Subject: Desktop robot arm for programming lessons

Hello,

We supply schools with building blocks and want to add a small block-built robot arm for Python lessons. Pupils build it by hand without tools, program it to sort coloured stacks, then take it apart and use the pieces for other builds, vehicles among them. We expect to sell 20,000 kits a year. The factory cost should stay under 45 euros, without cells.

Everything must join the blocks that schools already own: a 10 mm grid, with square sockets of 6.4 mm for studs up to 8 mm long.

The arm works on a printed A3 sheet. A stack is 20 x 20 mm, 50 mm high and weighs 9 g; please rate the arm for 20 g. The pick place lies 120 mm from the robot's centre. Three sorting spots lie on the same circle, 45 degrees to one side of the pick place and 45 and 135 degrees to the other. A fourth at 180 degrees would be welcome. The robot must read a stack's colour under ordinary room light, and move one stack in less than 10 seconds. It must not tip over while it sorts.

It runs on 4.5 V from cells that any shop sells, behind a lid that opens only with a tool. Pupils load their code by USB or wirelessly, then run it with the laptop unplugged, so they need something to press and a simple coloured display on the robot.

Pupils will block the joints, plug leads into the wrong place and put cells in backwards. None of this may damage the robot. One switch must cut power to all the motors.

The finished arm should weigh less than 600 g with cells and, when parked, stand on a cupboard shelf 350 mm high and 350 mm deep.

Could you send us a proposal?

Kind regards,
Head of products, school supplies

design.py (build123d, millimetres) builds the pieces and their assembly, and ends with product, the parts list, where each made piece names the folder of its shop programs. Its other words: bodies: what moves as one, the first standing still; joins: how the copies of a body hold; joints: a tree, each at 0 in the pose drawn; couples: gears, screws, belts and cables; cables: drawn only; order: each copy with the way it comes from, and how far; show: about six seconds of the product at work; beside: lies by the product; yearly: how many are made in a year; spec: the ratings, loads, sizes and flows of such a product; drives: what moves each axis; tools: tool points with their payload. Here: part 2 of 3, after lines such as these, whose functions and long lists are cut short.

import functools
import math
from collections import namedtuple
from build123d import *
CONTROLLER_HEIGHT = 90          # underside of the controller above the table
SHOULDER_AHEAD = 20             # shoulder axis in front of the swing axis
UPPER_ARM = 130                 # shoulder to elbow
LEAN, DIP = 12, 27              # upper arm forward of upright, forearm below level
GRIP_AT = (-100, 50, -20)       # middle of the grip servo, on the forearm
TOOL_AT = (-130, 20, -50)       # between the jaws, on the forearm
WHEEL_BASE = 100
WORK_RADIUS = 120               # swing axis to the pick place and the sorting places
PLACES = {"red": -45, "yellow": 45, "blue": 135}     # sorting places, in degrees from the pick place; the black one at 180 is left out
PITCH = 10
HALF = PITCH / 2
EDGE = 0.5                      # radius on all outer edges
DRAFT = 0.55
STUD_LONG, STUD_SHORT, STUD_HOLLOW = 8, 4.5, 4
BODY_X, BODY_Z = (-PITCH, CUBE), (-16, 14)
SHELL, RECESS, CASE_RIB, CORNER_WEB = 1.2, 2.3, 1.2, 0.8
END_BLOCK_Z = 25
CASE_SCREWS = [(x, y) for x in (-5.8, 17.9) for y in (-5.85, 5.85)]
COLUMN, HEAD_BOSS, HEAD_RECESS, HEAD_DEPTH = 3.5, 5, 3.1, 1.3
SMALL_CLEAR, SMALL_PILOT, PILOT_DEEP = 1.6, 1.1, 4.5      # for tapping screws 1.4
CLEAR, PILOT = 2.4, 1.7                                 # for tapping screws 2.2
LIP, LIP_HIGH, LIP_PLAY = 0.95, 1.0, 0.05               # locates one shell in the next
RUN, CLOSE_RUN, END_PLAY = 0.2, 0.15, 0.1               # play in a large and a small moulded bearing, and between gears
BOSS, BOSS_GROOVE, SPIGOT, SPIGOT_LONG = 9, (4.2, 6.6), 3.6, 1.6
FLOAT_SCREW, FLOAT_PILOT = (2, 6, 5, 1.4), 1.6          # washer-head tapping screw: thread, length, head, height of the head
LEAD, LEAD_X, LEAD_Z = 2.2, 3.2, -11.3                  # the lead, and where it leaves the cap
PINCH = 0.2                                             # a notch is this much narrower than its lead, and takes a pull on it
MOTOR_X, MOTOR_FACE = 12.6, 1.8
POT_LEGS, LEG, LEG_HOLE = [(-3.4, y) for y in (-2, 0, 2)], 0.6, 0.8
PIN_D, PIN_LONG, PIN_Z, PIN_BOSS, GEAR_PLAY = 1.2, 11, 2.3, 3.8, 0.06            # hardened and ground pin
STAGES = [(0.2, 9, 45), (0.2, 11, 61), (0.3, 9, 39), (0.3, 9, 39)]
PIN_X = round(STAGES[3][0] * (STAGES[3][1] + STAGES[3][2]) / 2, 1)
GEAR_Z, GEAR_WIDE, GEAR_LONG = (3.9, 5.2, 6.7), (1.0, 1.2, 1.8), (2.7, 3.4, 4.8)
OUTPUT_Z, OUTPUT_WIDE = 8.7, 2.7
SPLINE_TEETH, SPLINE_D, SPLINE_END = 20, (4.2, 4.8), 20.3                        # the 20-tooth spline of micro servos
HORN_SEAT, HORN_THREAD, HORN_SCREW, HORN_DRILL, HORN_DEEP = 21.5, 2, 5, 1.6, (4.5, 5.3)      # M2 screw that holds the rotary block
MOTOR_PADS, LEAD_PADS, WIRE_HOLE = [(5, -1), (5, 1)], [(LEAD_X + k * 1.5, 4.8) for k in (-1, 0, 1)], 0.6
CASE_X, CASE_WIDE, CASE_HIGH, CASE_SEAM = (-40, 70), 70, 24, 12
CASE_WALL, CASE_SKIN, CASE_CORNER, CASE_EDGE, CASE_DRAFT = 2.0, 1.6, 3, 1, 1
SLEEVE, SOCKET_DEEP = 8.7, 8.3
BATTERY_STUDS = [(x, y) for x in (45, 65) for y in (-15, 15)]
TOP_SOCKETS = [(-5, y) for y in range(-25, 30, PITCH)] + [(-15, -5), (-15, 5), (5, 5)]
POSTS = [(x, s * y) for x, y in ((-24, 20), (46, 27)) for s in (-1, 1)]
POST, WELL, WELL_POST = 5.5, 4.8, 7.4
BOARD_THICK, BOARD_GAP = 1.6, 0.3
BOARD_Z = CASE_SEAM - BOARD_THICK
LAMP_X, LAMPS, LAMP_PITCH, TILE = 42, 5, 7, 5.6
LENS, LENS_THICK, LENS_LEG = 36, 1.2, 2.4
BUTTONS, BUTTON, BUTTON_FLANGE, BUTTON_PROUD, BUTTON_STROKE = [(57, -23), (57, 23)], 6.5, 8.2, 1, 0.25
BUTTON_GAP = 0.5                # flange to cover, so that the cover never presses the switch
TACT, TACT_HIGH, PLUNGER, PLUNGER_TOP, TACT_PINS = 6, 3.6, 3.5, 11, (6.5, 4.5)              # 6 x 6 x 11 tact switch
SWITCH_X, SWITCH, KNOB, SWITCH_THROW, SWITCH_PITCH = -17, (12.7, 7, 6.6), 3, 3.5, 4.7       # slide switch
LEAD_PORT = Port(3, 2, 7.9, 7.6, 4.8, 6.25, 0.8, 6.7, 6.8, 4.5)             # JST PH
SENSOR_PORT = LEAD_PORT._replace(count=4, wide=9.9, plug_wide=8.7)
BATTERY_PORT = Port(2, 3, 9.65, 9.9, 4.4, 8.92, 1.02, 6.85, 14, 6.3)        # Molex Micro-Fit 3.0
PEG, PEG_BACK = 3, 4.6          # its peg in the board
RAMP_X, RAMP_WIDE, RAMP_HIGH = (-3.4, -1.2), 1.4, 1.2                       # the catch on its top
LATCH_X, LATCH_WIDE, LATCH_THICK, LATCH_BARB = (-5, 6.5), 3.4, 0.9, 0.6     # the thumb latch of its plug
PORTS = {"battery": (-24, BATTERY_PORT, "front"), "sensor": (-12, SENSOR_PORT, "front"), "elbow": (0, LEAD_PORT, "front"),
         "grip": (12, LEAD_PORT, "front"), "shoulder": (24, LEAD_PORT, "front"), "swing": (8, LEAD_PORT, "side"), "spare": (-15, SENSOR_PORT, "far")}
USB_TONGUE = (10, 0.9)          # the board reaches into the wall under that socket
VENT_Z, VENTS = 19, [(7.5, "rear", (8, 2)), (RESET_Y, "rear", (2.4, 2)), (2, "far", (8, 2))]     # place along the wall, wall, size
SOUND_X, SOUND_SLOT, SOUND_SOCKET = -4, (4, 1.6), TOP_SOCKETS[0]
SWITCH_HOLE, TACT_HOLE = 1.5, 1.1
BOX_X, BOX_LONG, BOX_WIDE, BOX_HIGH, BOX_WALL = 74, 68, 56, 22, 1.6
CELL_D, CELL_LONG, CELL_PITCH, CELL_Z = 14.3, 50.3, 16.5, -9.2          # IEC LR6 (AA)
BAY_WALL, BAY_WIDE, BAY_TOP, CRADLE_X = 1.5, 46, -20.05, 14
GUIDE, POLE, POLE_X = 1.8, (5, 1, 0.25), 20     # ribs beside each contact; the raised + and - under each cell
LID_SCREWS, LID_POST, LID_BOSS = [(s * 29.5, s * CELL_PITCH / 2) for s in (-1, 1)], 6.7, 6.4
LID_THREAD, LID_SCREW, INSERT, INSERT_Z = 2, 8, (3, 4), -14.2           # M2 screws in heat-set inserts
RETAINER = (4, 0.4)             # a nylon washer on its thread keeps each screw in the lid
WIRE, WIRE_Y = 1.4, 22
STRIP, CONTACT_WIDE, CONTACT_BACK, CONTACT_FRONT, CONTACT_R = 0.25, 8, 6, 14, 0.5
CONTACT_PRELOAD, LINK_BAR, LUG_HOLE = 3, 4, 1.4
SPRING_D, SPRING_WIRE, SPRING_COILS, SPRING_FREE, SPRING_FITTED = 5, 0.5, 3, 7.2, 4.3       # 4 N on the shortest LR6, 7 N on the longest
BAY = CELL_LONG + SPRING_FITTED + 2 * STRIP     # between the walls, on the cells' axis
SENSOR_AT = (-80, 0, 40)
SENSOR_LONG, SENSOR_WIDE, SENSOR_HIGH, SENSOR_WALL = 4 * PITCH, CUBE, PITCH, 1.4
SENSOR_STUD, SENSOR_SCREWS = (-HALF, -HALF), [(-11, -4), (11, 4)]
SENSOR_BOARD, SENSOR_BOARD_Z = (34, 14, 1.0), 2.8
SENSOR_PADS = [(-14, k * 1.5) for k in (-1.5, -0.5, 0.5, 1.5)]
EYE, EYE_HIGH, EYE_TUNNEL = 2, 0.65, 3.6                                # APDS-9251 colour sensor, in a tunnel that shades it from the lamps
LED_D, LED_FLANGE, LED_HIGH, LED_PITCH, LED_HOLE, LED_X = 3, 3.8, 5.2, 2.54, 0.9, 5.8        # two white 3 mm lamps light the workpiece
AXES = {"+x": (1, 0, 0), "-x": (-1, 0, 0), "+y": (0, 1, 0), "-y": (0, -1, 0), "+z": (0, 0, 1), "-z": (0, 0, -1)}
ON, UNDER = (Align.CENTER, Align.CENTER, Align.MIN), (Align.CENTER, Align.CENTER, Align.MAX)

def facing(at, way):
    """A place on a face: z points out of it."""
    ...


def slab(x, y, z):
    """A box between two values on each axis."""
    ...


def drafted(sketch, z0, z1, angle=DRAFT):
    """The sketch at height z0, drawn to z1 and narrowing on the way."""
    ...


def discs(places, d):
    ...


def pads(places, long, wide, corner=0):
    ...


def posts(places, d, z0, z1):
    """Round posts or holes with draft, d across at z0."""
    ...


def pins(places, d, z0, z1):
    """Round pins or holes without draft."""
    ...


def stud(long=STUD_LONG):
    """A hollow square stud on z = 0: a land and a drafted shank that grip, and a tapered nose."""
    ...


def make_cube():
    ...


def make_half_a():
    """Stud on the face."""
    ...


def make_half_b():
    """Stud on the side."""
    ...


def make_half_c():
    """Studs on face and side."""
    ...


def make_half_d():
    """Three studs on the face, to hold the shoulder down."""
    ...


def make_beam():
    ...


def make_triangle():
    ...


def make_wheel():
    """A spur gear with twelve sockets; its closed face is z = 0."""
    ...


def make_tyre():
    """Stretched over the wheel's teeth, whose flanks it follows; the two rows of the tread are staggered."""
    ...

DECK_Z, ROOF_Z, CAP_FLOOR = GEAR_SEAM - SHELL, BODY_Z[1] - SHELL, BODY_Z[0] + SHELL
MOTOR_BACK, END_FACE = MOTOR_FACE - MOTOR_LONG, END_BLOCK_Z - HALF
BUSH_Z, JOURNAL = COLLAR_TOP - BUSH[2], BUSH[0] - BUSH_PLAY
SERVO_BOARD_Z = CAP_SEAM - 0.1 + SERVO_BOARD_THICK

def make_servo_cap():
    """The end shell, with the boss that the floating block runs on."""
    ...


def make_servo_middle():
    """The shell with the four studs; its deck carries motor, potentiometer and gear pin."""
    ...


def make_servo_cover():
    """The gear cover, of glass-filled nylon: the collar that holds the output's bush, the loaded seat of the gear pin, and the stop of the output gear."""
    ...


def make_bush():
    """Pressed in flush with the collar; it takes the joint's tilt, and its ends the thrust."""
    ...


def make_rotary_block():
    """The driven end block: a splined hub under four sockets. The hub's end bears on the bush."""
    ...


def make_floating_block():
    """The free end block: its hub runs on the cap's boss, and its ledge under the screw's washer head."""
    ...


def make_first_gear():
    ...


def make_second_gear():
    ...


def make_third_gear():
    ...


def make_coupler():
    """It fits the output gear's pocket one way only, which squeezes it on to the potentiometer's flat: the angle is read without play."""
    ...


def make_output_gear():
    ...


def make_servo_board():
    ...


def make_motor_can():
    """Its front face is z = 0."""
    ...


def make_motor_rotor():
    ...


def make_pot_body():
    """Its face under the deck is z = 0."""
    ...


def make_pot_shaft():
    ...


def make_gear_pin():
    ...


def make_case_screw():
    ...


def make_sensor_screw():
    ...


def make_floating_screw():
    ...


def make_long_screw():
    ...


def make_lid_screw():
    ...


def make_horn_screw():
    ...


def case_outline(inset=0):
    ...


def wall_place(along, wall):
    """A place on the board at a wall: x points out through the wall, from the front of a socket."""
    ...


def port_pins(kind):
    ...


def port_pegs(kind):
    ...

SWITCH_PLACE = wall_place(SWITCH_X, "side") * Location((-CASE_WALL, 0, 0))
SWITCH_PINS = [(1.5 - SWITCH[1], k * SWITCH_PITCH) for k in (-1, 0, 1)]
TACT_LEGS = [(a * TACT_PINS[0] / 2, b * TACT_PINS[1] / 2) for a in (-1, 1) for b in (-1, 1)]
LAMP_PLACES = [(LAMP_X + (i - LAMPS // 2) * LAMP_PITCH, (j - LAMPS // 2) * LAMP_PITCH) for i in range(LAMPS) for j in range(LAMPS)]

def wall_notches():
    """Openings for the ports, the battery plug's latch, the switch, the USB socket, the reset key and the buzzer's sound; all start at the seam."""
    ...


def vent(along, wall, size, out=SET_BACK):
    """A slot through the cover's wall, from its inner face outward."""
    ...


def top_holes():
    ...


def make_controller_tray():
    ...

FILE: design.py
def make_controller_cover():
    ceiling = CASE_HIGH - CASE_SKIN
    with BuildPart() as cover:
        add(drafted(case_outline(), CASE_SEAM, CASE_HIGH, CASE_DRAFT))
        fillet(cover.faces().sort_by(Axis.Z)[-1].edges(), CASE_EDGE)
        add(drafted(case_outline(CASE_WALL), CASE_SEAM, ceiling, CASE_DRAFT), mode=Mode.SUBTRACT)
        with BuildSketch(Plane.XY.offset(CASE_SEAM)):
            add(case_outline(CASE_WALL - LIP - 2 * LIP_PLAY))
        extrude(amount=LIP_HIGH + 0.2, mode=Mode.SUBTRACT)
        for at in TOP_SOCKETS:      # the socket over the buzzer has no floor, and lets its sound out
            deep = STUD_LONG if at == SOUND_SOCKET else SOCKET_DEEP + SHELL
            add(drafted(pads([at], SLEEVE, SLEEVE, EDGE), ceiling, CASE_HIGH - deep))
        add(posts(POSTS, POST, ceiling, CASE_SEAM))
        add(posts(POSTS, PILOT + 0.05, CASE_SEAM, ceiling - 2), mode=Mode.SUBTRACT)
        add(top_holes() + wall_notches() + [vent(*one) for one in VENTS], mode=Mode.SUBTRACT)
        with BuildSketch(Plane.XY.offset(ceiling)):
            add(pads(LAMP_PLACES, TILE + 0.3, TILE + 0.3, EDGE))
            add(pads(BUTTONS, BUTTON + 0.4, BUTTON + 0.4, 1.2))
        extrude(amount=CASE_SKIN, mode=Mode.SUBTRACT)
    return cover.part


def make_lamp_window():
    """Twenty-five tiles on one plate, which stands on the board and lies under the cover."""
    ceiling = CASE_HIGH - CASE_SKIN - CASE_SEAM
    with BuildPart() as lens:
        with BuildSketch(Plane.XY.offset(ceiling)):
            RectangleRounded(LENS, LENS, 1)
        extrude(amount=-LENS_THICK)
        with BuildSketch(Plane.XY.offset(ceiling)):
            with GridLocations(LAMP_PITCH, LAMP_PITCH, LAMPS, LAMPS):
                RectangleRounded(TILE, TILE, EDGE)
        extrude(amount=CASE_SKIN)
        legs = [(1.5 * a * LAMP_PITCH, 1.5 * b * LAMP_PITCH) for a in (-1, 1) for b in (-1, 1)]
        add(posts(legs, LENS_LEG, ceiling - LENS_THICK, 0))
    return lens.part


BUTTON_Z = CASE_HIGH - CASE_SKIN - BUTTON_GAP - SHELL


def make_button():
    """It sits loosely on the switch's plunger; its flange keeps it under the cover."""
    with BuildPart() as button:
        with BuildSketch():
            RectangleRounded(BUTTON_FLANGE, BUTTON_FLANGE, 1.5)
        extrude(amount=SHELL)
        with BuildSketch(Plane.XY.offset(SHELL)):
            RectangleRounded(BUTTON, BUTTON, 1)
        extrude(amount=CASE_HIGH + BUTTON_PROUD - BUTTON_Z - SHELL, taper=1)
        fillet(button.faces().sort_by(Axis.Z)[-1].edges(), EDGE)
        add(pins([(0, 0)], PLUNGER + RUN, 0, CASE_SEAM + PLUNGER_TOP - BUTTON_Z), mode=Mode.SUBTRACT)
    return button.part


def placed(place, spots):
    return [tuple((place * Location(at)).position)[:2] for at in spots]


def make_controller_board():
    edge, half, out = CASE_X[1] - CASE_WALL - BOARD_GAP, USB_TONGUE[0] / 2, USB_TONGUE[1]
    with BuildPart() as board:
        with BuildSketch() as outline:
            add(case_outline(CASE_WALL + BOARD_GAP))
            Polygon((edge, -half - out), (edge + out, -half), (edge + out, half), (edge, half + out), align=None)
            fillet([v for v in outline.vertices() if abs(v.Y) < PITCH], 1)
            add(discs(POSTS, CLEAR), mode=Mode.SUBTRACT)
            for along, kind, wall in PORTS.values():
                add(discs(placed(wall_place(along, wall), port_pins(kind)), kind.hole), mode=Mode.SUBTRACT)
                for peg in placed(wall_place(along, wall), port_pegs(kind)):
                    add(discs([peg], PEG), mode=Mode.SUBTRACT)
            add(discs(placed(SWITCH_PLACE, SWITCH_PINS), SWITCH_HOLE), mode=Mode.SUBTRACT)
            add(discs([at for button in BUTTONS for at in placed(Location(button), TACT_LEGS)], TACT_HOLE), mode=Mode.SUBTRACT)
        extrude(amount=BOARD_THICK)
    return board.part


def plug_body(kind, grow=0):
    """A plug as it sits in the socket."""
    half, x = kind.plug_wide / 2 + grow, (-kind.plug_in, kind.plug_long - kind.plug_in)
    key = [] if kind == BATTERY_PORT else [slab(x, (-0.6 - grow, 0.6 + grow), (1, kind.high))]
    return [slab(x, (-half, half), (0.6 - grow, kind.high - 0.8 + grow)), *key]


def port(kind, play=-0.01):
    with BuildPart() as socket:
        add(slab((-kind.deep, 0), (-kind.wide / 2, kind.wide / 2), (0, kind.high)))
        add(plug_body(kind, play), mode=Mode.SUBTRACT)
        add(pins(port_pins(kind), LEG, 0, -BOARD_THICK - 1.2) + pins(port_pegs(kind), PEG - 0.2, 0, -BOARD_THICK - 1.2))
    return socket.part


def plug(kind):
    back, half = kind.plug_long - kind.plug_in, kind.plug_wide / 2 + 0.6
    with BuildPart() as housing:
        add(plug_body(kind))
        add(slab((back - 0.8, back), (-half, half), (0.6, kind.high - 0.8)))
    return housing.part


def make_lead_socket():
    return port(LEAD_PORT)


def make_sensor_socket():
    return port(SENSOR_PORT)


def make_battery_socket():
    top = BATTERY_PORT.high
    with BuildPart() as socket:
        add(port(BATTERY_PORT, 0.03))
        with BuildSketch(Plane.XZ):
            Polygon((RAMP_X[0], top), (RAMP_X[1], top), (RAMP_X[0], top + RAMP_HIGH), align=None)
        extrude(amount=RAMP_WIDE / 2, both=True)
    return socket.part


def make_lead_plug():
    return plug(LEAD_PORT)


def make_sensor_plug():
    return plug(SENSOR_PORT)


def make_battery_plug():
    """Its latch rocks on a web: the barb hooks behind the socket's ramp, and a thumb on the tail lifts it."""
    crest, catch = BATTERY_PORT.high + RAMP_HIGH, RAMP_X[0] - 0.05
    under, over = crest + 0.1, crest + 0.1 + LATCH_THICK
    nose, tail = LATCH_X
    with BuildPart() as housing:
        add(plug(BATTERY_PORT))
        with BuildSketch(Plane.XZ):
            Polygon((nose, under), (catch - 0.5, crest - LATCH_BARB), (catch, crest - LATCH_BARB), (catch, under), (1.5, under), (1.5, 3), (2.5, 3), (2.5, under),
                    (tail, under), (tail, over + 1), (tail - 2, over), (nose, over), align=None)
        extrude(amount=LATCH_WIDE / 2, both=True)
    return housing.part


def make_switch_body():
    with BuildPart() as body:
        add(slab((-SWITCH[1], 0), (-SWITCH[0] / 2, SWITCH[0] / 2), (0, SWITCH[2])))
        with Locations((0, 0, SWITCH[2] / 2)):
            Box(2 * KNOB, KNOB + SWITCH_THROW, KNOB + 0.1, mode=Mode.SUBTRACT)
        add(pins(SWITCH_PINS, 1.2, 0, -BOARD_THICK - 1.2))
    return body.part


def make_switch_knob():
    with BuildPart() as knob:
        with Locations((0.05 - KNOB, SWITCH_THROW / 2, SWITCH[2] / 2)):
            Box(2 * KNOB + 1, KNOB, KNOB, align=(Align.MIN, Align.CENTER, Align.CENTER))
        fillet(knob.faces().sort_by(Axis.X)[-1].edges(), EDGE)
    return knob.part


def make_tact_body():
    with BuildPart() as body:
        Box(TACT, TACT, TACT_HIGH, align=ON)
        add(pins(TACT_LEGS, 0.8, 1.5, -BOARD_THICK - 1.2))
        add(pins([(0, 0)], PLUNGER + 0.1, 1, TACT_HIGH), mode=Mode.SUBTRACT)
    return body.part


def make_tact_plunger():
    with BuildPart() as plunger:
        add(pins([(0, 0)], PLUNGER, 1 + BUTTON_STROKE, PLUNGER_TOP))
        chamfer(plunger.edges().sort_by(Axis.Z)[-1], 0.3)
    return plunger.part


# ================================================================ battery box
LID_Z = BOX_WALL - BOX_HIGH
CELL_YS, MINUS_ENDS = (-CELL_PITCH, 0, CELL_PITCH), (1, -1, 1)
SLOPE = math.tan(math.radians(DRAFT))
WALL_X = (BAY + BAY_WALL) / 2 + (CELL_Z - BAY_TOP) * SLOPE


def box_outline(inset=0):
    return pads([(0, 0)], BOX_LONG - 2 * inset, BOX_WIDE - 2 * inset, max(CASE_CORNER - inset, 1))


def wire_notches():
    half = (WIRE - PINCH) / 2
    return [slab((-BOX_LONG / 2 - 1, -BOX_LONG / 2 + BOX_WALL + 0.5), (y - half, y + half), (LID_Z, LID_Z + 2.8)) for y in (-WIRE_Y, WIRE_Y)]


def make_battery_box():
    with BuildPart() as box:
        add(drafted(box_outline(), LID_Z, 0, CASE_DRAFT))
        fillet(box.faces().sort_by(Axis.Z)[-1].edges(), CASE_EDGE)
        add(drafted(box_outline(BOX_WALL), LID_Z, -BOX_WALL, CASE_DRAFT), mode=Mode.SUBTRACT)
        for end in (-1, 1):
            # the contacts sit astride these walls
            add(drafted(pads([(end * WALL_X, 0)], BAY_WALL + 2 * (-BOX_WALL - BAY_TOP) * SLOPE, BAY_WIDE), -BOX_WALL, BAY_TOP))
            # and between these ribs, which stand proud of them: only a cell's pip reaches a plus contact, and a reversed cell stays dead
            guides = [(end * BAY / 2, y + side * (CONTACT_WIDE / 2 + 0.8)) for y in CELL_YS for side in (-1, 1)]
            add([drafted(pads([at], GUIDE, SHELL + 0.1), -BOX_WALL, BAY_TOP) for at in guides])
            add(drafted(pads([(end * CRADLE_X, 0)], SHELL, BOX_WIDE - 2 * BOX_WALL), -BOX_WALL, CELL_Z + 1))
            add(drafted(pads([(0, end * CELL_PITCH / 2)], 2 * CRADLE_X + 10, SHELL), -BOX_WALL, CELL_Z - 4))
        with Locations(*((0, y, CELL_Z) for y in CELL_YS)):     # cradles
            Cylinder(CELL_D / 2 + 0.15, CELL_LONG, rotation=(0, 90, 0), mode=Mode.SUBTRACT)
        with BuildSketch(Plane.XY.offset(-BOX_WALL)):
            add(pads([(side * POLE_X, y) for y in CELL_YS for side in (-1, 1)], POLE[1], POLE[0]))
            add(pads([(-end * POLE_X, y) for y, end in zip(CELL_YS, MINUS_ENDS)], POLE[0], POLE[1]))
        extrude(amount=-POLE[2])
        add(posts(LID_SCREWS, LID_POST, -BOX_WALL, LID_Z + 2 * SHELL))
        for x, y in LID_SCREWS:
            add(drafted(pads([(x + math.copysign(2, x), y)], 3.4, 5), -BOX_WALL, LID_Z + 2 * SHELL))
        add(pins(LID_SCREWS, LID_BOSS + 0.1, LID_Z, LID_Z + 2 * SHELL), mode=Mode.SUBTRACT)
        add(posts(LID_SCREWS, RETAINER[0] + 0.5, LID_Z + 2 * SHELL, INSERT_Z), mode=Mode.SUBTRACT)
        add(posts(LID_SCREWS, INSERT[0], INSERT_Z, INSERT_Z + INSERT[1] + 1), mode=Mode.SUBTRACT)
        add(posts(LID_SCREWS, CLEAR, INSERT_Z + INSERT[1], -2 * BOX_WALL), mode=Mode.SUBTRACT)
        add(wire_notches(), mode=Mode.SUBTRACT)
        with Locations(*((x - BOX_X, y) for x, y in BATTERY_STUDS)):
            add(stud())
    return box.part


def lid_wells():
    return posts(LID_SCREWS, WELL - 0.3, -BOX_HIGH, LID_Z + SHELL)


def make_battery_lid():
    with BuildPart() as lid:
        extrude(box_outline().moved(Location((0, 0, LID_Z))), amount=-BOX_WALL)
        fillet(lid.faces().sort_by(Axis.Z)[0].edges(), CASE_EDGE)
        with BuildSketch(Plane.XY.offset(LID_Z)):      # bosses and rails locate it
            with Locations(*LID_SCREWS):
                Circle(LID_BOSS / 2)
            with Locations(*((0, side * (BOX_WIDE / 2 - BOX_WALL - 0.1 - SHELL / 2)) for side in (-1, 1))):
                Rectangle(BAY - PITCH, SHELL)
        extrude(amount=2 * SHELL)
        for end in (-1, 1):     # ribs keep the cells in their cradles
            add(drafted(pads([(end * CRADLE_X, 0)], SHELL, 2 * CELL_PITCH + 6), LID_Z, CELL_Z - CELL_D / 2 - 0.1))
        add(lid_wells(), mode=Mode.SUBTRACT)
        add(pins(LID_SCREWS, LID_THREAD + RUN, LID_Z, LID_Z + 2 * SHELL), mode=Mode.SUBTRACT)
    return lid.part


def make_cell():
    with BuildPart() as battery:
        Cylinder(CELL_D / 2, CELL_LONG - 1.2, align=ON)
        chamfer(battery.edges().filter_by(GeomType.CIRCLE), 0.4)
        Cylinder(2.55, CELL_LONG, align=ON)
    return battery.part


def tube(outer, bore, z0, z1):
    with BuildPart() as body:
        add(pins([(0, 0)], outer, z0, z1))
        add(pins([(0, 0)], bore, z0, z1), mode=Mode.SUBTRACT)
    return body.part


def make_insert():
    return tube(INSERT[0], LID_THREAD, 0, -INSERT[1])


def make_retainer():
    return tube(RETAINER[0], LID_THREAD - 0.04, 0, RETAINER[1])


def make_cell_spring():
    """At the minus end of each cell, soldered to its contact."""
    return tube(SPRING_D, SPRING_D - 2 * SPRING_WIRE, 0, SPRING_FITTED)


CONTACT_SPAN = BAY_WALL - 0.06      # the back leg grips the wall


@functools.cache
def contact_strip():
    """A strip astride a wall whose lower edge is z = 0: a back leg on -x, and a tongue on +x that lies on the wall's drafted face."""
    a, r = CONTACT_SPAN / 2, CONTACT_R

    def side(o):
        """One face of the strip, o outside its inner face."""
        Line((-a - o, CONTACT_BACK), (-a - o, r))
        CenterArc((r - a, r), r + o, 180, 90)
        Line((r - a, -o), (a - r, -o))
        bend = CenterArc((a - r, r), r + o, 270, 90 - DRAFT)
        tongue = PolarLine(bend @ 1, CONTACT_FRONT, 90 - DRAFT)
        return (-a - o, CONTACT_BACK), tongue @ 1

    with BuildPart() as strip:
        with BuildSketch(Plane.XZ):
            with BuildLine():
                for inner, outer in zip(side(0), side(STRIP)):
                    Line(inner, outer)
            make_face()
        extrude(amount=CONTACT_WIDE / 2, both=True)
    return strip.part


def make_end_contact():
    """One tongue; the lead is soldered into the hole in its back leg."""
    with BuildPart() as contact:
        add(contact_strip())
        with Locations((-CONTACT_SPAN / 2, 0, CONTACT_BACK - LINK_BAR / 2)):
            Cylinder(LUG_HOLE / 2, 4 * STRIP, rotation=(0, 90, 0), mode=Mode.SUBTRACT)
    return contact.part


def make_link_contact():
    """Two tongues on one bar put neighbouring cells in series."""
    with BuildPart() as contact:
        with GridLocations(0, CELL_PITCH, 1, 2):
            add(contact_strip())
        add(slab((-CONTACT_SPAN / 2 - STRIP, -CONTACT_SPAN / 2), (-CELL_PITCH / 2, CELL_PITCH / 2), (CONTACT_BACK - LINK_BAR, CONTACT_BACK)))
    return contact.part


# ================================================================ sensor block
SENSOR_TOP = SENSOR_BOARD_Z + SENSOR_BOARD[2]
SENSOR_LEAD_Z = SENSOR_TOP + LEAD / 2
LEDS = [(-LED_X, 0), (LED_X, 0)]
LED_LEGS = [(0, -LED_PITCH / 2), (0, LED_PITCH / 2)]


def sensor_outline(inset=0):
    return pads([(0, 0)], SENSOR_LONG - 2 * inset, SENSOR_WIDE - 2 * inset, max(2 - inset, 0.6))


def sensor_notch():
    return drafted(pads([(-SENSOR_LONG / 2, 0)], 4 * SENSOR_WALL, LEAD - PINCH), SENSOR_WALL, SENSOR_LEAD_Z + LEAD / 2 + 0.2)


def eye_tunnel():
    return drafted(pads([(0, 0)], EYE_TUNNEL, EYE_TUNNEL), SENSOR_TOP, SENSOR_HIGH)


def make_sensor_case():
    ceiling = SENSOR_HIGH - SENSOR_WALL
    with BuildPart() as case:
        add(drafted(sensor_outline(), SENSOR_WALL, SENSOR_HIGH, CASE_DRAFT))
        fillet(case.faces().sort_by(Axis.Z)[-1].edges(), EDGE)
        add(drafted(sensor_outline(SENSOR_WALL), SENSOR_WALL, ceiling, CASE_DRAFT), mode=Mode.SUBTRACT)
        add(posts(SENSOR_SCREWS, COLUMN, ceiling, SENSOR_TOP))
        add(posts(SENSOR_SCREWS, SMALL_PILOT, SENSOR_TOP, ceiling - 0.4), mode=Mode.SUBTRACT)
        add(drafted(pads([(0, 0)], EYE_TUNNEL + 2 * SHELL, EYE_TUNNEL + 2 * SHELL), ceiling, SENSOR_TOP + END_PLAY))
        add([eye_tunnel(), *pins(LEDS, LED_D + 0.4, ceiling, SENSOR_HIGH)], mode=Mode.SUBTRACT)
        add(sensor_notch(), mode=Mode.SUBTRACT)
    return case.part


def make_sensor_back():
    """Two screws pass through it and the board into the case; a rim locates it."""
    with BuildPart() as back:
        extrude(sensor_outline(), amount=SENSOR_WALL)
        fillet(back.faces().sort_by(Axis.Z)[0].edges(), EDGE)
        with BuildSketch(Plane.XY.offset(SENSOR_WALL)):
            add(sensor_outline(SENSOR_WALL + 2 * LIP_PLAY))
            add(sensor_outline(SENSOR_WALL + 2 * LIP_PLAY + SHELL), mode=Mode.SUBTRACT)
        extrude(amount=LIP_HIGH)
        add(pins(SENSOR_SCREWS, HEAD_BOSS + 0.4, SENSOR_WALL, SENSOR_BOARD_Z))
        add(pins(SENSOR_SCREWS, HEAD_RECESS, 0, SENSOR_WALL), mode=Mode.SUBTRACT)
        add(pins(SENSOR_SCREWS, SMALL_CLEAR, 0, SENSOR_BOARD_Z), mode=Mode.SUBTRACT)
        with Locations(facing((*SENSOR_STUD, 0), "-z")):
            add(stud())
    return back.part


def make_sensor_board():
    with BuildPart() as board:
        with BuildSketch():
            RectangleRounded(*SENSOR_BOARD[:2], 1)
            add(discs(SENSOR_SCREWS, SMALL_CLEAR), mode=Mode.SUBTRACT)
            add(discs([at for led in LEDS for at in placed(Location(led), LED_LEGS)], LED_HOLE), mode=Mode.SUBTRACT)
            add(discs(SENSOR_PADS, WIRE_HOLE), mode=Mode.SUBTRACT)
        extrude(amount=SENSOR_BOARD[2])
    return board.part


def make_eye():
    with BuildPart() as eye:
        Box(EYE, EYE, EYE_HIGH, align=ON)
    return eye.part


def make_sensor_lamp():
    with BuildPart() as lamp:
        Cylinder(LED_D / 2, LED_HIGH, align=ON)
        fillet(lamp.edges().sort_by(Axis.Z)[-1], LED_D / 2 - 0.1)
        Cylinder(LED_FLANGE / 2, 1, align=ON)
        add(pins(LED_LEGS, LEG, 0, -SENSOR_BOARD[2] - 1))
    return lamp.part


# ================================================================ where everything stands
def on_grid(frame, at, z, x):
    return frame * Plane(at, z_dir=AXES[z], x_dir=AXES[x]).location


def point(frame, at=(0, 0, 0)):
    return [round(v, 3) for v in (frame * Location(at)).position]


def way(frame, direction):
    direction = AXES.get(direction, direction)
    return [round(v, 5) for v in (frame * Location(direction)).position - frame.position]


WORLD = Location()
CONTROLLER = Location((0, 0, CONTROLLER_HEIGHT))
BATTERY = CONTROLLER * Location((BOX_X, 0, 0))
SHOULDER = CONTROLLER * Location((-SHOULDER_AHEAD, 0, CASE_HIGH + BODY_X[1]))
TOWER = SHOULDER * Rot(0, -LEAN, 0)
FOREARM = TOWER * Location((0, 0, UPPER_ARM)) * Rot(0, LEAN - DIP, 0)
SENSOR = on_grid(WORLD, SENSOR_AT, "-x", "+z")      # upright, so that the jaw passes on either side
PICK_TURN = math.degrees(math.asin(TOOL_AT[1] / WORK_RADIUS))      # the jaws lie beside the arm's plane
YELLOW = Location((-WORK_RADIUS, 0, 0), (0, 0, PICK_TURN + 90))
RED = Rot(0, 0, PLACES["red"]) * YELLOW
FRAMES = {"base": WORLD, "turret": WORLD, "upper arm": TOWER, "forearm": FOREARM, "jaw": FOREARM, "yellow": YELLOW, "red": RED}

SPLINE_STEP = 360 / SPLINE_TEETH
# Each servo: its place, the link that holds its case, the link that its shaft drives, and its angle from mid travel
SERVOS = {
    "swing": (on_grid(CONTROLLER, (0, 0, -END_BLOCK_Z - HALF), "-z", "-x"), "turret", "base", -3 * SPLINE_STEP),
    "shoulder": (on_grid(SHOULDER, (0, 0, 0), "-y", "-z"), "turret", "upper arm", LEAN),
    "elbow": (on_grid(TOWER, (0, 0, UPPER_ARM), "+y", "+z"), "upper arm", "forearm", LEAN - DIP - 3 * SPLINE_STEP),
    "grip": (on_grid(FOREARM, GRIP_AT, "+x", "+y"), "jaw", "forearm", 0),
}
GREY_SERVOS = ["swing", "shoulder", "grip"]     # the elbow's shells are white

# Each block: piece, link, middle in pitches, way of its open face, way of its own x, and what its studs are pressed into
BLOCKS = {
    "swing horn": ("Rotary block", "base", (0, 0, 3.5), "-z", "+x", ["rear deck"]),
    "keel": ("White beam", "base", (0, 0, 2.5), "+z", "+x", ["tail"]),
    "rear post": ("White half block C", "base", (5.5, 0, 2), "+x", "-z", ["Wheel-2", "keel"]),
    "front post": ("White half block C", "base", (-5.5, 0, 2), "-x", "-z", ["Wheel-1", "keel"]),
    "rear deck": ("White half block A", "base", (2, 0, 3.5), "+z", "+x", ["keel"]),
    "front deck": ("White half block B", "base", (-2, 0, 3.5), "+z", "+x", ["swing horn"]),
    "tail": ("White half block B", "base", (4, 0, 3.5), "-z", "+x", ["tail end"]),
    "tail end": ("White half block A", "base", (6, 0, 3.5), "+z", "+x", ["rear post"]),
    "tail cube": ("Grey cube", "base", (8, 0, 3), "-y", "-x", ["tail end"]),
    "nose": ("White half block C", "base", (-4, 0, 3.5), "+z", "+x", ["front deck", "keel"]),
    "nose end": ("White half block C", "base", (-6, 0, 3.5), "-z", "+x", ["nose"]),
    "sensor holder": ("White half block A", "base", (-7.5, 0, 4), "-x", "+y", ["nose end"]),
    "hood foot": ("White half block A", "base", (-7, 1.5, 4), "+y", "+x", ["sensor holder"]),
    "hood": ("White half block A", "base", (-7, 1, 5.5), "+z", "-y", ["hood foot"]),
    "hood end": ("White half block B", "base", (-9, 1.5, 5), "-y", "+x", ["hood foot"]),

    "swing idler": ("Floating block", "turret", (0, 0, 8.5), "+z", "+x", ["rear bearer"]),
    "rear bearer": ("White half block A", "turret", (2, 0, 8.5), "-z", "+x", ["Controller tray-1"]),
    "front bearer": ("White half block A", "turret", (-2, 0, 8.5), "-z", "+x", ["Controller tray-1"]),
    "swing tie": ("White cube", "turret", (-3, 0, 7), "-y", "+z", ["front bearer"]),
    "brace": ("White half block D", "turret", (0, 0, (CONTROLLER_HEIGHT + CASE_HIGH + HALF) / PITCH), "+z", "+x", ["Controller cover-1"]),

    "shoulder horn": ("Rotary block", "upper arm", (0, -2.5, 0), "-y", "+z", ["near foot"]),
    "shoulder idler": ("Floating block", "upper arm", (0, 2.5, 0), "+y", "+x", []),
    "front mast": ("White beam", "upper arm", (-0.5, 0, 7), "+x", "+z", ["rear mast"]),
    "rear mast": ("White beam", "upper arm", (0.5, 0, 7), "-x", "-z", ["front mast"]),
    "splint": ("White beam", "upper arm", (-1.5, 0, 10), "-x", "+z", []),      # takes a second stud of the elbow servo, 25 above the first
    "near foot": ("Grey half block B", "upper arm", (-1, -2.5, 2), "-y", "+z", ["near shin"]),
    "near shin": ("White half block B", "upper arm", (-1, -2.5, 4), "-y", "+z", ["near knee"]),
    "near knee": ("White half block C", "upper arm", (-1, -2.5, 6), "-y", "-z", ["near shin", "near hip"]),
    "near hip": ("White half block A", "upper arm", (-1, -1.5, 7), "-y", "+x", ["splint"]),
    "mast mark": ("Black half block C", "upper arm", (-1, -1.5, 9), "-y", "-z", ["front mast", "near hip"]),
    "far foot": ("White half block B", "upper arm", (-1, 2.5, 2), "+y", "-z", ["shoulder idler"]),
    "far shin": ("White half block B", "upper arm", (-1, 2.5, 4), "+y", "-z", ["far foot"]),
    "far knee": ("White half block C", "upper arm", (-1, 2.5, 6), "+y", "-z", ["far shin", "far hip"]),
    "far hip": ("White half block A", "upper arm", (-1, 1.5, 7), "+y", "+z", ["front mast"]),
    "head": ("White cube", "upper arm", (0, 0, 16), "+y", "+x", ["crest"]),
    "crest": ("Red half block A", "upper arm", (1.5, 0, 16), "+x", "-y", ["head"]),

    "elbow horn": ("Rotary block", "forearm", (0, 2.5, 0), "+y", "-z", ["crank"]),
    "elbow idler": ("Floating block", "forearm", (0, -2.5, 0), "-y", "-x", ["near boom"]),
    "grip horn": ("Rotary block", "forearm", (-7.5, 5, -2), "+x", "-z", []),
    "crank": ("White half block B", "forearm", (0, 2.5, -2), "-y", "-x", ["far boom"]),     # drives the far boom, which lies a pitch lower
    "near boom": ("White beam", "forearm", (-6, -2.5, 0), "+y", "-x", ["near spacer"]),
    "far boom": ("White beam", "forearm", (-6, 2.5, -1), "-y", "-x", ["far spacer"]),
    "near spacer": ("White half block A", "forearm", (-10, -1.5, 0), "-y", "-z", ["cross piece"]),
    "far spacer": ("White half block A", "forearm", (-10, 1.5, 0), "+y", "+z", ["cross piece"]),
    "filler": ("White half block A", "forearm", (-8, -1.5, 0), "+y", "+x", ["near boom"]),
    "cross piece": ("White cube", "forearm", (-9, 0, 0), "+x", "-z", ["wrist"]),
    "black mark": ("Black half block A", "forearm", (-7.5, 0, -1), "+x", "+y", ["cross piece"]),
    "red mark": ("Red half block A", "forearm", (-6.5, 0, -1), "+x", "+y", ["black mark"]),
    "wrist": ("White cube", "forearm", (-9, 0, -2), "+y", "-z", ["palm"]),
    "palm": ("White cube", "forearm", (-9, 0, -4), "+z", "-x", ["knuckle"]),
    "heel": ("White cube", "forearm", (-7, 0, -4), "+y", "-x", ["palm"]),
    "knuckle": ("White cube", "forearm", (-11, 0, -5), "-x", "+z", []),
    "finger": ("Red cube", "forearm", (-13, 0, -4), "-y", "+x", ["knuckle"]),
    "finger tip": ("Red triangle", "forearm", (-13, 0, -6), "-z", "-x", ["finger"]),
    "grip holder": ("Black half block C", "forearm", (-6.5, 4, -1), "+x", "-y", ["far boom", "grip horn"]),
    # Under and behind the far boom, these four lead the jaws' force from the grip horn straight back to the palm
    "holder stop": ("White half block A", "forearm", (-5, 3.5, -2), "+y", "-z", ["far boom"]),
    "hanger": ("White half block B", "forearm", (-7, 2.5, -3), "-y", "+z", ["far boom"]),
    "horn tie": ("White half block C", "forearm", (-7, 4, -3.5), "-z", "-y", ["hanger", "grip horn"]),
    "palm tie": ("White half block C", "forearm", (-8.5, 2, -4), "-x", "-y", ["palm", "hanger"]),

    "grip idler": ("Floating block", "jaw", (-12.5, 5, -2), "-x", "+y", []),
    "jaw beam": ("White beam", "jaw", (-13.5, 5, -6), "+x", "+z", ["grip idler"]),
    "jaw cap": ("White half block A", "jaw", (-13, 5, -0.5), "+z", "+y", ["jaw beam"]),
    "grip tie": ("Grey half block B", "jaw", (-11, 6, -0.5), "-z", "-x", ["jaw cap"]),
    "upper claw": ("Red cube", "jaw", (-15, 5, -5), "+y", "+x", ["jaw beam"]),
    "lower claw": ("Red cube", "jaw", (-15, 5, -7), "+y", "+x", ["jaw beam"]),
    "claw tip": ("Red triangle", "jaw", (-15, 5, -3), "+z", "-x", ["upper claw"]),
    "pad": ("White half block A", "jaw", (-13, 3.5, -5), "-y", "+z", ["jaw beam"]),
}
for colour in ("yellow", "red"):
    BLOCKS[f"{colour} foot"] = (f"{colour.title()} half block A", colour, (0, 0, 0.5), "-z", "+x", [f"{colour} middle"])
    BLOCKS[f"{colour} middle"] = (f"{colour.title()} cube", colour, (0, 0, 2), "+x", "+z", [f"{colour} top"])
    BLOCKS[f"{colour} top"] = (f"{colour.title()} cube", colour, (0, 0, 4), "+z", "+y", [])


def places(piece):
    return [on_grid(FRAMES[link], [PITCH * v for v in at], z, x) for name, link, at, z, x, _ in BLOCKS.values() if name == piece]


def gear_angles(output):
    """The turn of the third, second and first gear and of the motor, with all teeth in mesh."""
    angles, angle = [], output
    for (_, pinion, wheel), toward in zip(STAGES[::-1], (0, 180, 0, 0)):
        angle = (toward + 180 + (180 - wheel * (angle - toward)) / pinion) % 360
        angles.append(angle)
    return angles


def in_servos(x, z, turn=lambda output: 0, flip=0, y=0):
    return [frame * Location((x, y, z), (flip, 0, turn(output))) for frame, _, _, output in SERVOS.values()]


def meshed(k):
    return lambda output: gear_angles(output)[k]


def with_output(output):
    return output


def ports(wanted, plugged=False):
    return [name for name, (_, kind, _) in PORTS.items() if kind == wanted and not (plugged and name == "spare")]


def port_places(wanted, plugged=False):
    return [CONTROLLER * wall_place(PORTS[name][0], PORTS[name][2]) for name in ports(wanted, plugged)]


def contact_place(end, y):
    return BATTERY * Location((end * (WALL_X - (BAY_WALL - CONTACT_SPAN) / 2), y, BAY_TOP), (0, 0, 90 + 90 * end))


FEET = [Location((end * WHEEL_BASE / 2, 0, PITCH), (180, 0, 0)) for end in (-1, 1)]
SPRINGS = [BATTERY * Location((end * (BAY / 2 - STRIP), y, CELL_Z), (0, -90 * end, 0)) for end, y in zip(MINUS_ENDS, CELL_YS)]
CELLS = [at * Location((0, 0, SPRING_FITTED)) for at in SPRINGS]

if __name__ == "__main__":
    cube, half_a, half_b, half_c, half_d = make_cube(), make_half_a(), make_half_b(), make_half_c(), make_half_d()
    beam, triangle = make_beam(), make_triangle()
    wheel, tyre, rotary_block, floating_block = make_wheel(), make_tyre(), make_rotary_block(), make_floating_block()
    servo_cap, servo_middle, servo_cover, servo_board = make_servo_cap(), make_servo_middle(), make_servo_cover(), make_servo_board()
    first_gear, second_gear, third_gear, output_gear = make_first_gear(), make_second_gear(), make_third_gear(), make_output_gear()

    motor_can, motor_rotor, pot_body, pot_shaft = make_motor_can(), make_motor_rotor(), make_pot_body(), make_pot_shaft()
    gear_pin, bush, case_screw, horn_screw, floating_screw = make_gear_pin(), make_bush(), make_case_screw(), make_horn_screw(), make_floating_screw()
    controller_tray, controller_cover, controller_board = make_controller_tray(), make_controller_cover(), make_controller_board()
    lamp_window, button, tact_body, tact_plunger = make_lamp_window(), make_button(), make_tact_body(), make_tact_plunger()
    switch_body, switch_knob = make_switch_body(), make_switch_knob()
    lead_socket, lead_plug, battery_socket, battery_plug = make_lead_socket(), make_lead_plug(), make_battery_socket(), make_battery_plug()
    battery_box, battery_lid, aa_cell, end_contact, link_contact = make_battery_box(), make_battery_lid(), make_cell(), make_end_contact(), make_link_contact()
    sensor_case, sensor_back, sensor_board, eye = make_sensor_case(), make_sensor_back(), make_sensor_board(), make_eye()
    sensor_lamp, sensor_socket, sensor_plug, sensor_screw = make_sensor_lamp(), make_sensor_socket(), make_sensor_plug(), make_sensor_screw()
    cell_spring, lid_screw, insert, retainer = make_cell_spring(), make_lid_screw(), make_insert(), make_retainer()
    long_screw, coupler = make_long_screw(), make_coupler()
    assembly = Compound(children=[
        *[at * beam for at in places("White beam")],  # White beam
        *[at * cube for at in places("White cube")],  # White cube
        *[at * cube for at in places("Red cube")],  # Red cube
        *[at * cube for at in places("Grey cube")],  # Grey cube
        *[at * half_a for at in places("White half block A")],  # White half block A
        *[at * half_a for at in places("Black half block A")],  # Black half block A
        *[at * half_a for at in places("Red half block A")],  # Red half block A
        *[at * half_b for at in places("White half block B")],  # White half block B
        *[at * half_b for at in places("Grey half block B")],  # Grey half block B
        *[at * half_c for at in places("White half block C")],  # White half block C
        *[at * half_c for at in places("Black half block C")],  # Black half block C
        *[at * half_d for at in places("White half block D")],  # White half block D
        *[at * triangle for at in places("Red triangle")],  # Red triangle
        *[at * cube for at in places("Yellow cube")],  # Yellow cube
        *[at * half_a for at in places("Yellow half block A")],  # Yellow half block A
        *[at * wheel for at in FEET],  # Wheel
        *[at * tyre for at in FEET],  # Tyre
        *[at * rotary_block for at in places("Rotary block")],  # Rotary block
        *[at * floating_block for at in places("Floating block")],  # Floating block
        *[SERVOS[servo][0] * servo_cap for servo in GREY_SERVOS],  # Servo cap
        *[SERVOS[servo][0] * servo_middle for servo in GREY_SERVOS],  # Servo middle shell
        *[SERVOS[servo][0] * servo_cover for servo in GREY_SERVOS],  # Servo gear cover
        SERVOS["elbow"][0] * servo_cap,  # White servo cap-1
        SERVOS["elbow"][0] * servo_middle,  # White servo middle shell-1
        SERVOS["elbow"][0] * servo_cover,  # White servo gear cover-1
        *[at * motor_can for at in in_servos(MOTOR_X, MOTOR_FACE)],  # Motor stator
        *[at * motor_rotor for at in in_servos(MOTOR_X, MOTOR_FACE, meshed(3))],  # Motor rotor
        *[at * first_gear for at in in_servos(PIN_X, GEAR_Z[0], meshed(2))],  # First gear
        *[at * second_gear for at in in_servos(0, GEAR_Z[1], meshed(1))],  # Second gear
        *[at * third_gear for at in in_servos(PIN_X, GEAR_Z[2], meshed(0))],  # Third gear
        *[at * output_gear for at in in_servos(0, OUTPUT_Z, with_output)],  # Output gear
        *[at * coupler for at in in_servos(0, OUTPUT_Z, with_output)],  # Coupler
        *[at * gear_pin for at in in_servos(PIN_X, PIN_Z)],  # Gear pin
        *[at * bush for at in in_servos(0, BUSH_Z)],  # Output bush
        *[at * pot_body for at in in_servos(0, DECK_Z)],  # Potentiometer
        *[at * pot_shaft for at in in_servos(0, DECK_Z, with_output)],  # Potentiometer shaft
        *[at * servo_board for at in in_servos(0, SERVO_BOARD_Z, flip=180)],  # Servo board
        *[at * case_screw for x, y in CASE_SCREWS for at in in_servos(x, BODY_Z[0] + HEAD_DEPTH, flip=180, y=y)],  # Case screw
        *[at * horn_screw for at in in_servos(0, HORN_SEAT)],  # Rotary block screw
        *[at * floating_screw for at in in_servos(0, 2 * END_PLAY - END_FACE - SPIGOT_LONG, flip=180)],  # Floating block screw
        CONTROLLER * controller_tray,  # Controller tray-1
        CONTROLLER * controller_cover,  # Controller cover-1
        CONTROLLER * Location((0, 0, BOARD_Z)) * controller_board,  # Controller board-1
        CONTROLLER * Location((LAMP_X, 0, CASE_SEAM)) * lamp_window,  # Lamp window-1
        *[CONTROLLER * Location((*at, BUTTON_Z)) * button for at in BUTTONS],  # Button
        *[CONTROLLER * Location((*at, CASE_SEAM)) * tact_body for at in BUTTONS],  # Tact switch
        *[CONTROLLER * Location((*at, CASE_SEAM)) * tact_plunger for at in BUTTONS],  # Tact switch plunger
        CONTROLLER * SWITCH_PLACE * switch_body,  # Power switch-1
        CONTROLLER * SWITCH_PLACE * switch_knob,  # Power switch knob-1
        *[at * lead_socket for at in port_places(LEAD_PORT)],  # Lead socket
        *[at * lead_plug for at in port_places(LEAD_PORT)],  # Lead plug
        *[at * sensor_socket for at in port_places(SENSOR_PORT)],  # Sensor socket
        *[at * sensor_plug for at in port_places(SENSOR_PORT, plugged=True)],  # Sensor plug
        *[at * battery_socket for at in port_places(BATTERY_PORT)],  # Battery socket
        *[at * battery_plug for at in port_places(BATTERY_PORT)],  # Battery plug
        *[CONTROLLER * Location((*at, BOARD_Z - CASE_SKIN), (180, 0, 0)) * long_screw for at in POSTS],  # Controller screw
        BATTERY * battery_box,  # Battery box-1
        BATTERY * battery_lid,  # Battery lid-1
        *[at * aa_cell for at in CELLS],  # Cell
        *[at * cell_spring for at in SPRINGS],  # Cell spring
        *[contact_place(end, end * CELL_PITCH) * end_contact for end in (-1, 1)],  # End contact
        *[contact_place(end, -end * CELL_PITCH / 2) * link_contact for end in (-1, 1)],  # Link contact
        *[BATTERY * Location((*at, LID_Z + SHELL), (180, 0, 0)) * lid_screw for at in LID_SCREWS],  # Lid screw
        *[BATTERY * Location((*at, INSERT_Z - RUN), (180, 0, 0)) * retainer for at in LID_SCREWS],  # Lid screw retainer
        *[BATTERY * Location((*at, INSERT_Z), (180, 0, 0)) * insert for at in LID_SCREWS],  # Lid insert
        SENSOR * sensor_case,  # Sensor case-1
        SENSOR * sensor_back,  # Sensor back-1
        SENSOR * Location((0, 0, SENSOR_BOARD_Z)) * sensor_board,  # Sensor board-1
        SENSOR * Location((0, 0, SENSOR_TOP)) * eye,  # Colour sensor-1
        *[SENSOR * Location((*at, SENSOR_TOP)) * sensor_lamp for at in LEDS],  # Sensor lamp
        *[SENSOR * Location((*at, SENSOR_WALL), (180, 0, 0)) * sensor_screw for at in SENSOR_SCREWS],  # Sensor screw
    ])


# ================================================================ the product
def copy(label):
    """The name of a block's copy; other copies go by their own names."""
    if label not in BLOCKS:
        return label
    same = [key for key, row in BLOCKS.items() if row[0] == BLOCKS[label][0]]
    return f"{BLOCKS[label][0]}-{same.index(label) + 1}"


def copies(piece, *numbers):
    return [f"{piece}-{n}" for n in numbers]


def of(servo, *pieces):
    """The copies of these pieces in one servo."""
    def name(piece):
        if piece not in ("Servo cap", "Servo middle shell", "Servo gear cover"):
            return f"{piece}-{list(SERVOS).index(servo) + 1}"
        return f"{piece}-{GREY_SERVOS.index(servo) + 1}" if servo in GREY_SERVOS else f"White {piece.lower()}-1"
    return [name(piece) for piece in pieces]


def case_screws(servo):
    return copies("Case screw", *range(list(SERVOS).index(servo) + 1, 17, len(SERVOS)))


def made(folder, finish, material="ABS", **more):
    return {"folder": folder, "material": material, "finish": finish, **more}


def bought(name, finish, material, grams):
    return {"bought": name, "finish": finish, "material": material, "grams": grams}


WHITE, RED_ABS, BLACK, GREY, YELLOW_ABS = "#f1f0ea plastic", "#dc2a1e plastic", "#232426 plastic", "#6d7178 plastic", "#e6cf12 plastic"
DARK, SMOKE = "#45484d plastic", "#a3a6ab plastic"
MOTOR = "DC motor N20 4.5 V 0.8 A with brass pinion m0.2 z9"
POT, TACT_SWITCH, SLIDE_SWITCH = "servo potentiometer 5k 9 mm", "tact switch 6 x 6 x 11, 12 V 50 mA", "slide switch SPDT 30 V 6 A with detent"
PIECES = {
    "White beam": made("beam", WHITE),
    "White cube": made("cube", WHITE), "Red cube": made("cube", RED_ABS), "Grey cube": made("cube", GREY),
    "White half block A": made("half_a", WHITE), "Black half block A": made("half_a", BLACK), "Red half block A": made("half_a", RED_ABS),
    "White half block B": made("half_b", WHITE), "Grey half block B": made("half_b", GREY),
    "White half block C": made("half_c", WHITE), "Black half block C": made("half_c", BLACK),
    "White half block D": made("half_d", WHITE),
    "Red triangle": made("triangle", RED_ABS),
    "Yellow cube": made("cube", YELLOW_ABS), "Yellow half block A": made("half_a", YELLOW_ABS),
    "Wheel": made("wheel", RED_ABS), "Tyre": made("tyre", "black rubber", "rubber"),
    "Rotary block": made("rotary_block", DARK), "Floating block": made("floating_block", WHITE),
    "Servo cap": made("servo_cap", SMOKE), "Servo middle shell": made("servo_middle", SMOKE), "Servo gear cover": made("servo_cover", SMOKE, "PA6-GF30"),
    "White servo cap": made("servo_cap", WHITE), "White servo middle shell": made("servo_middle", WHITE),
    "White servo gear cover": made("servo_cover", WHITE, "PA6-GF30"),
    "First gear": made("first_gear", "steel", "stainless steel 420"),
    "Second gear": made("second_gear", "steel", "stainless steel 420"),
    "Third gear": made("third_gear", "steel", "stainless steel 420"),
    "Output gear": made("output_gear", "steel", "stainless steel 420"),
    "Coupler": made("coupler", "white plastic", "PA6"),
    "Servo board": made("servo_board", "green", "FR4"),
    "Motor stator": bought(MOTOR, "steel", "steel", 5.0), "Motor rotor": bought(MOTOR, "brass", "brass", 0.15),
    "Potentiometer": bought(POT, "#2f6f4f plastic", "PBT", 0.6), "Potentiometer shaft": bought(POT, "steel", "steel", 0.2),
    "Gear pin": bought("hardened and ground pin 1.2 x 11, 60 HRC", "steel", "bearing steel 100Cr6", 0.1),
    "Output bush": bought("oiled sintered bronze bush 5 x 7 x 7", "bronze", "sintered bronze", 0.85),
    "Case screw": {"bought": "TAPPING 1.4x22"},
    "Rotary block screw": {"bought": "ISO7045 M2x5"},
    "Floating block screw": {**bought("washer-head tapping screw 2 x 6, head 5", "zinc steel", "steel", 0.2),
                             "threads": [{"male": True, "d": FLOAT_SCREW[0], "pitch": -0.6, "from": [0, 0, 0], "to": [0, 0, -FLOAT_SCREW[1]]}]},
    "Controller tray": made("controller_tray", WHITE), "Controller cover": made("controller_cover", WHITE),
    "Controller board": made("controller_board", "green", "FR4"),
    "Lamp window": made("lamp_window", "#77787a plastic", "PC"), "Button": made("button", GREY),
    "Tact switch": bought(TACT_SWITCH, "black plastic", "PA6", 0.3), "Tact switch plunger": bought(TACT_SWITCH, "black plastic", "PA6", 0.1),
    "Power switch": bought(SLIDE_SWITCH, "black plastic", "PA6", 1.0), "Power switch knob": bought(SLIDE_SWITCH, "black plastic", "PA6", 0.2),
    "Lead socket": bought("JST PH socket S3B-PH-K 2 A", "white plastic", "PA6", 0.25),
    "Lead plug": bought("JST PH plug PHR-3 2 A", "black plastic", "PA6", 0.2),
    "Sensor socket": bought("JST PH socket S4B-PH-K 2 A", "white plastic", "PA6", 0.3),
    "Sensor plug": bought("JST PH plug PHR-4 2 A", "black plastic", "PA6", 0.25),
    "Battery socket": bought("Molex Micro-Fit 3.0 socket 43650-0200 5 A", "black plastic", "PA6", 0.6),
    "Battery plug": bought("Molex Micro-Fit 3.0 plug 43645-0200 5 A", "black plastic", "PA6", 0.4),
    "Controller screw": {"bought": "TAPPING 2.2x9.5"},
    "Battery box": made("battery_box", WHITE), "Battery lid": made("battery_lid", WHITE),
    "Cell": {"bought": "CELL AA", "grams": 23},
    "End contact": made("end_contact", "nickel", "phosphor bronze", flexible=True),
    "Link contact": made("link_contact", "nickel", "phosphor bronze", flexible=True),
    "Cell spring": made("cell_spring", "nickel", "spring steel"),
    "Lid screw": {"bought": "ISO7045 M2x8"}, "Lid insert": {"bought": "INSERT M2x4"},
    "Lid screw retainer": bought("nylon retaining washer for M2", "white plastic", "PA6", 0.005),
    "Sensor case": made("sensor_case", WHITE), "Sensor back": made("sensor_back", WHITE),
    "Sensor screw": {"bought": "TAPPING 1.4x6"},
    "Sensor board": made("sensor_board", "green", "FR4"),
    "Colour sensor": bought("RGB colour sensor APDS-9251 3.3 V 1 mA", "black plastic", "PC", 0.01),
    "Sensor lamp": bought("white LED 3 mm 3 V 20 mA", "clear", "PC", 0.1),
}

SOCKETS = {name: f"{piece} socket-{n}" for piece, kind in (("Lead", LEAD_PORT), ("Sensor", SENSOR_PORT), ("Battery", BATTERY_PORT))
           for n, name in enumerate(ports(kind), 1)}
PLUGS = {name: socket.replace("socket", "plug") for name, socket in SOCKETS.items() if name != "spare"}
SPRUNG = ["Link contact-2", "Link contact-1", "End contact-2"]      # the contact under each cell's spring
CONTACTS = copies("End contact", 1, 2) + copies("Link contact", 1, 2)
GEARS = ["Third gear", "Second gear", "First gear", "Motor rotor"]

BODIES = {link: [copy(label) for label, row in BLOCKS.items() if row[1] == link] for link in ("base", "turret", "upper arm", "forearm", "jaw")}
BODIES["turret"] += (["Controller tray-1", "Controller cover-1", "Controller board-1", "Lamp window-1", "Power switch-1", "Battery box-1", "Battery lid-1"]
                     + copies("Tact switch", 1, 2) + copies("Controller screw", 1, 2, 3, 4) + [*SOCKETS.values(), *PLUGS.values()]
                     + copies("Cell", 1, 2, 3) + copies("Cell spring", 1, 2, 3) + CONTACTS
                     + copies("Lid screw", 1, 2) + copies("Lid screw retainer", 1, 2) + copies("Lid insert", 1, 2))
BODIES.update({"power switch": ["Power switch knob-1"], "button A": ["Button-1", "Tact switch plunger-1"], "button B": ["Button-2", "Tact switch plunger-2"]})

JOINS = [[copy(label), copy(other), "press"] for label, row in BLOCKS.items() for other in row[5]]
JOINS += [[copy(a), copy(b), "press"] for a, b in (
    ("Tyre-1", "Wheel-1"), ("Tyre-2", "Wheel-2"), ("Sensor back-1", "sensor holder"),
    ("Servo middle shell-1", "swing tie"), ("Servo middle shell-2", "Controller cover-1"), ("Servo middle shell-2", "brace"),
    ("White servo middle shell-1", "front mast"), ("White servo middle shell-1", "splint"), ("White servo middle shell-1", "head"),
    ("Servo middle shell-3", "grip tie"), ("Battery box-1", "Controller tray-1"))]
JOINS += [[part, "Controller board-1", "solder"] for part in [*SOCKETS.values(), *copies("Tact switch", 1, 2), "Power switch-1"]]
JOINS += [[part, "Sensor board-1", "solder"] for part in ["Colour sensor-1", *copies("Sensor lamp", 1, 2)]]
JOINS += [[one, SOCKETS[name], "snap" if name == "battery" else "press"] for name, one in PLUGS.items()]
JOINS += [[contact, "Battery box-1", "clamp"] for contact in CONTACTS] + [[f"Cell spring-{n}", contact, "solder"] for n, contact in enumerate(SPRUNG, 1)]
JOINS += [[a, b, "press"] for n in (1, 2) for a, b in ((f"Lid insert-{n}", "Battery box-1"), (f"Lid screw retainer-{n}", f"Lid screw-{n}"))]

# A servo turns 90 degrees to each side of mid travel, and 3 more for trim. The swing's lie from the red place to the blue;
# the elbow folds until the heel nears the splint.
# The jaws stand 20 apart at 0; the grip shuts until the empty jaws meet, and opens until the jaw nears the forearm.
HALF_TRAVEL = 93
JOINTS = [
    {"name": "swing", "type": "hinge", "on": "base", "moves": "turret", "at": point(SERVOS["swing"][0]), "axis": [0, 0, 1],
     "range": [side * HALF_TRAVEL - SERVOS["swing"][3] for side in (-1, 1)]},
    {"name": "shoulder", "type": "hinge", "on": "turret", "moves": "upper arm", "at": point(SHOULDER), "axis": [0, -1, 0], "range": [-90 - LEAN, 90 - LEAN]},
    {"name": "elbow", "type": "hinge", "on": "upper arm", "moves": "forearm", "at": point(FOREARM), "axis": [0, 1, 0], "range": [-19, 161]},
    {"name": "grip", "type": "hinge", "on": "forearm", "moves": "jaw", "at": point(FOREARM, GRIP_AT), "axis": way(FOREARM, "+x"), "range": [-34, 90]},
    {"name": "power", "type": "slide", "on": "turret", "moves": "power switch", "at": point(CONTROLLER * SWITCH_PLACE, (0, 0, SWITCH[2] / 2)),
     "axis": [-1, 0, 0], "range": [0, SWITCH_THROW], "holds_by": ["Power switch-1", "Power switch knob-1"]},
    *({"name": name, "type": "slide", "on": "turret", "moves": name, "at": point(CONTROLLER, (*at, CASE_SEAM + TACT_HIGH)),
       "axis": [0, 0, -1], "range": [0, BUTTON_STROKE], "holds_by": [f"Tact switch-{n}", f"Tact switch plunger-{n}"]}
      for n, name, at in zip((1, 2), ("button A", "button B"), BUTTONS)),
]
COUPLES = []
for servo, (frame, case, shaft, _) in SERVOS.items():
    BODIES[case] += of(servo, "Servo cap", "Servo middle shell", "Servo gear cover", "Motor stator", "Potentiometer", "Gear pin", "Output bush",
                       "Servo board", "Floating block screw") + case_screws(servo)
    BODIES[shaft] += of(servo, "Output gear", "Coupler", "Potentiometer shaft", "Rotary block screw")
    JOINS += [[*of(servo, a, b), how] for a, b, how in (
        ("Potentiometer", "Servo middle shell", "press"), ("Gear pin", "Servo middle shell", "press"), ("Output bush", "Servo gear cover", "press"),
        ("Coupler", "Output gear", "press"), ("Coupler", "Potentiometer shaft", "press"), ("Potentiometer", "Servo board", "solder"))]
    driver, mate, sense = servo, "Output gear", -1 if servo == "grip" else 1
    for gear, x, z, (_, pinion, wheel_teeth) in zip(GEARS, (PIN_X, 0, PIN_X, MOTOR_X), (*GEAR_Z[::-1], MOTOR_FACE), STAGES[::-1]):
        name = f"{servo} {gear.lower()}"
        BODIES[name] = of(servo, gear)
        JOINTS.append({"name": name, "type": "hinge", "on": case, "moves": name, "at": point(frame, (x, 0, z)), "axis": way(frame, "+z")})
        COUPLES.append({"follows": name, "drive": driver, "ratio": -sense * wheel_teeth / pinion, "between": of(servo, gear, mate)})
        driver, mate, sense = name, gear, 1


def put(what, side=None, frame=WORLD, travel=25):
    step = {"put": [copy(name) for name in ([what] if isinstance(what, str) else what)]}
    return {**step, "from": way(frame, side), "travel": travel} if side else step


def group(name, frame, first, *steps):
    return {"group": name, "steps": [put(first), *(put(step[0], step[1], frame, *step[2:]) for step in steps)]}


def servo_group(servo):
    def one(*pieces):
        return of(servo, *pieces)
    return group(f"{servo} servo", SERVOS[servo][0], one("Servo middle shell"),
                 (one("Gear pin"), "+z"), (one("Motor stator", "Motor rotor"), "-z"), (one("Potentiometer", "Potentiometer shaft"), "-z", 30),
                 (one("First gear"), "+z"), (one("Second gear"), "+z"), (one("Third gear"), "+z"), (f"@{servo} output", "+z"),
                 (f"@{servo} cover", "+z"), (one("Servo board"), "-z"), (one("Servo cap"), "-z"), (case_screws(servo), "-z", 30),
                 (one("Rotary block"), "+z"), (one("Rotary block screw"), "+z"), (one("Floating block"), "-z"), (one("Floating block screw"), "-z"))


ORDER = [
    # closed in the factory; leads are soldered on before each case is shut
    *(group(f"{servo} output", SERVOS[servo][0], of(servo, "Output gear"), (of(servo, "Coupler"), "-z")) for servo in SERVOS),
    *(group(f"{servo} cover", SERVOS[servo][0], of(servo, "Servo gear cover"), (of(servo, "Output bush"), "+z")) for servo in SERVOS),
    *(servo_group(servo) for servo in SERVOS),
    group("main board", WORLD, "Controller board-1", (SOCKETS.values(), "+z"), (["Power switch-1", "Power switch knob-1"], "+z"),
          (["Tact switch-1", "Tact switch plunger-1"], "+z"), (["Tact switch-2", "Tact switch plunger-2"], "+z")),
    *(group(contact, at, contact, (f"Cell spring-{n}", "+z")) for n, (contact, at) in enumerate(zip(SPRUNG, SPRINGS), 1)),
    group("lid", WORLD, "Battery lid-1", (copies("Lid screw", 1, 2), "-z"), (copies("Lid screw retainer", 1, 2), "+z")),
    group("battery", WORLD, "Battery box-1", (copies("Lid insert", 1, 2), "-z"), ("End contact-1", "-z"), *((f"@{contact}", "-z") for contact in SPRUNG),
          (copies("Cell", 1, 2, 3), "-z"), ("@lid", "-z")),
    group("controller", WORLD, "Controller cover-1", ("Lamp window-1", "-z"), (copies("Button", 1, 2), "-z"), ("@main board", "-z"), ("Controller tray-1", "-z"),
          (copies("Controller screw", 1, 2, 3, 4), "-z"), ("@battery", "-z")),
    group("sensor board", SENSOR, "Sensor board-1", (["Colour sensor-1", *copies("Sensor lamp", 1, 2)], "+z")),
    group("sensor", SENSOR, "Sensor back-1", ("@sensor board", "+z"), ("Sensor case-1", "+z"), (copies("Sensor screw", 1, 2), "-z")),
    # built by the pupil
    group("front foot", WORLD, "Wheel-1", ("Tyre-1", "+z")),
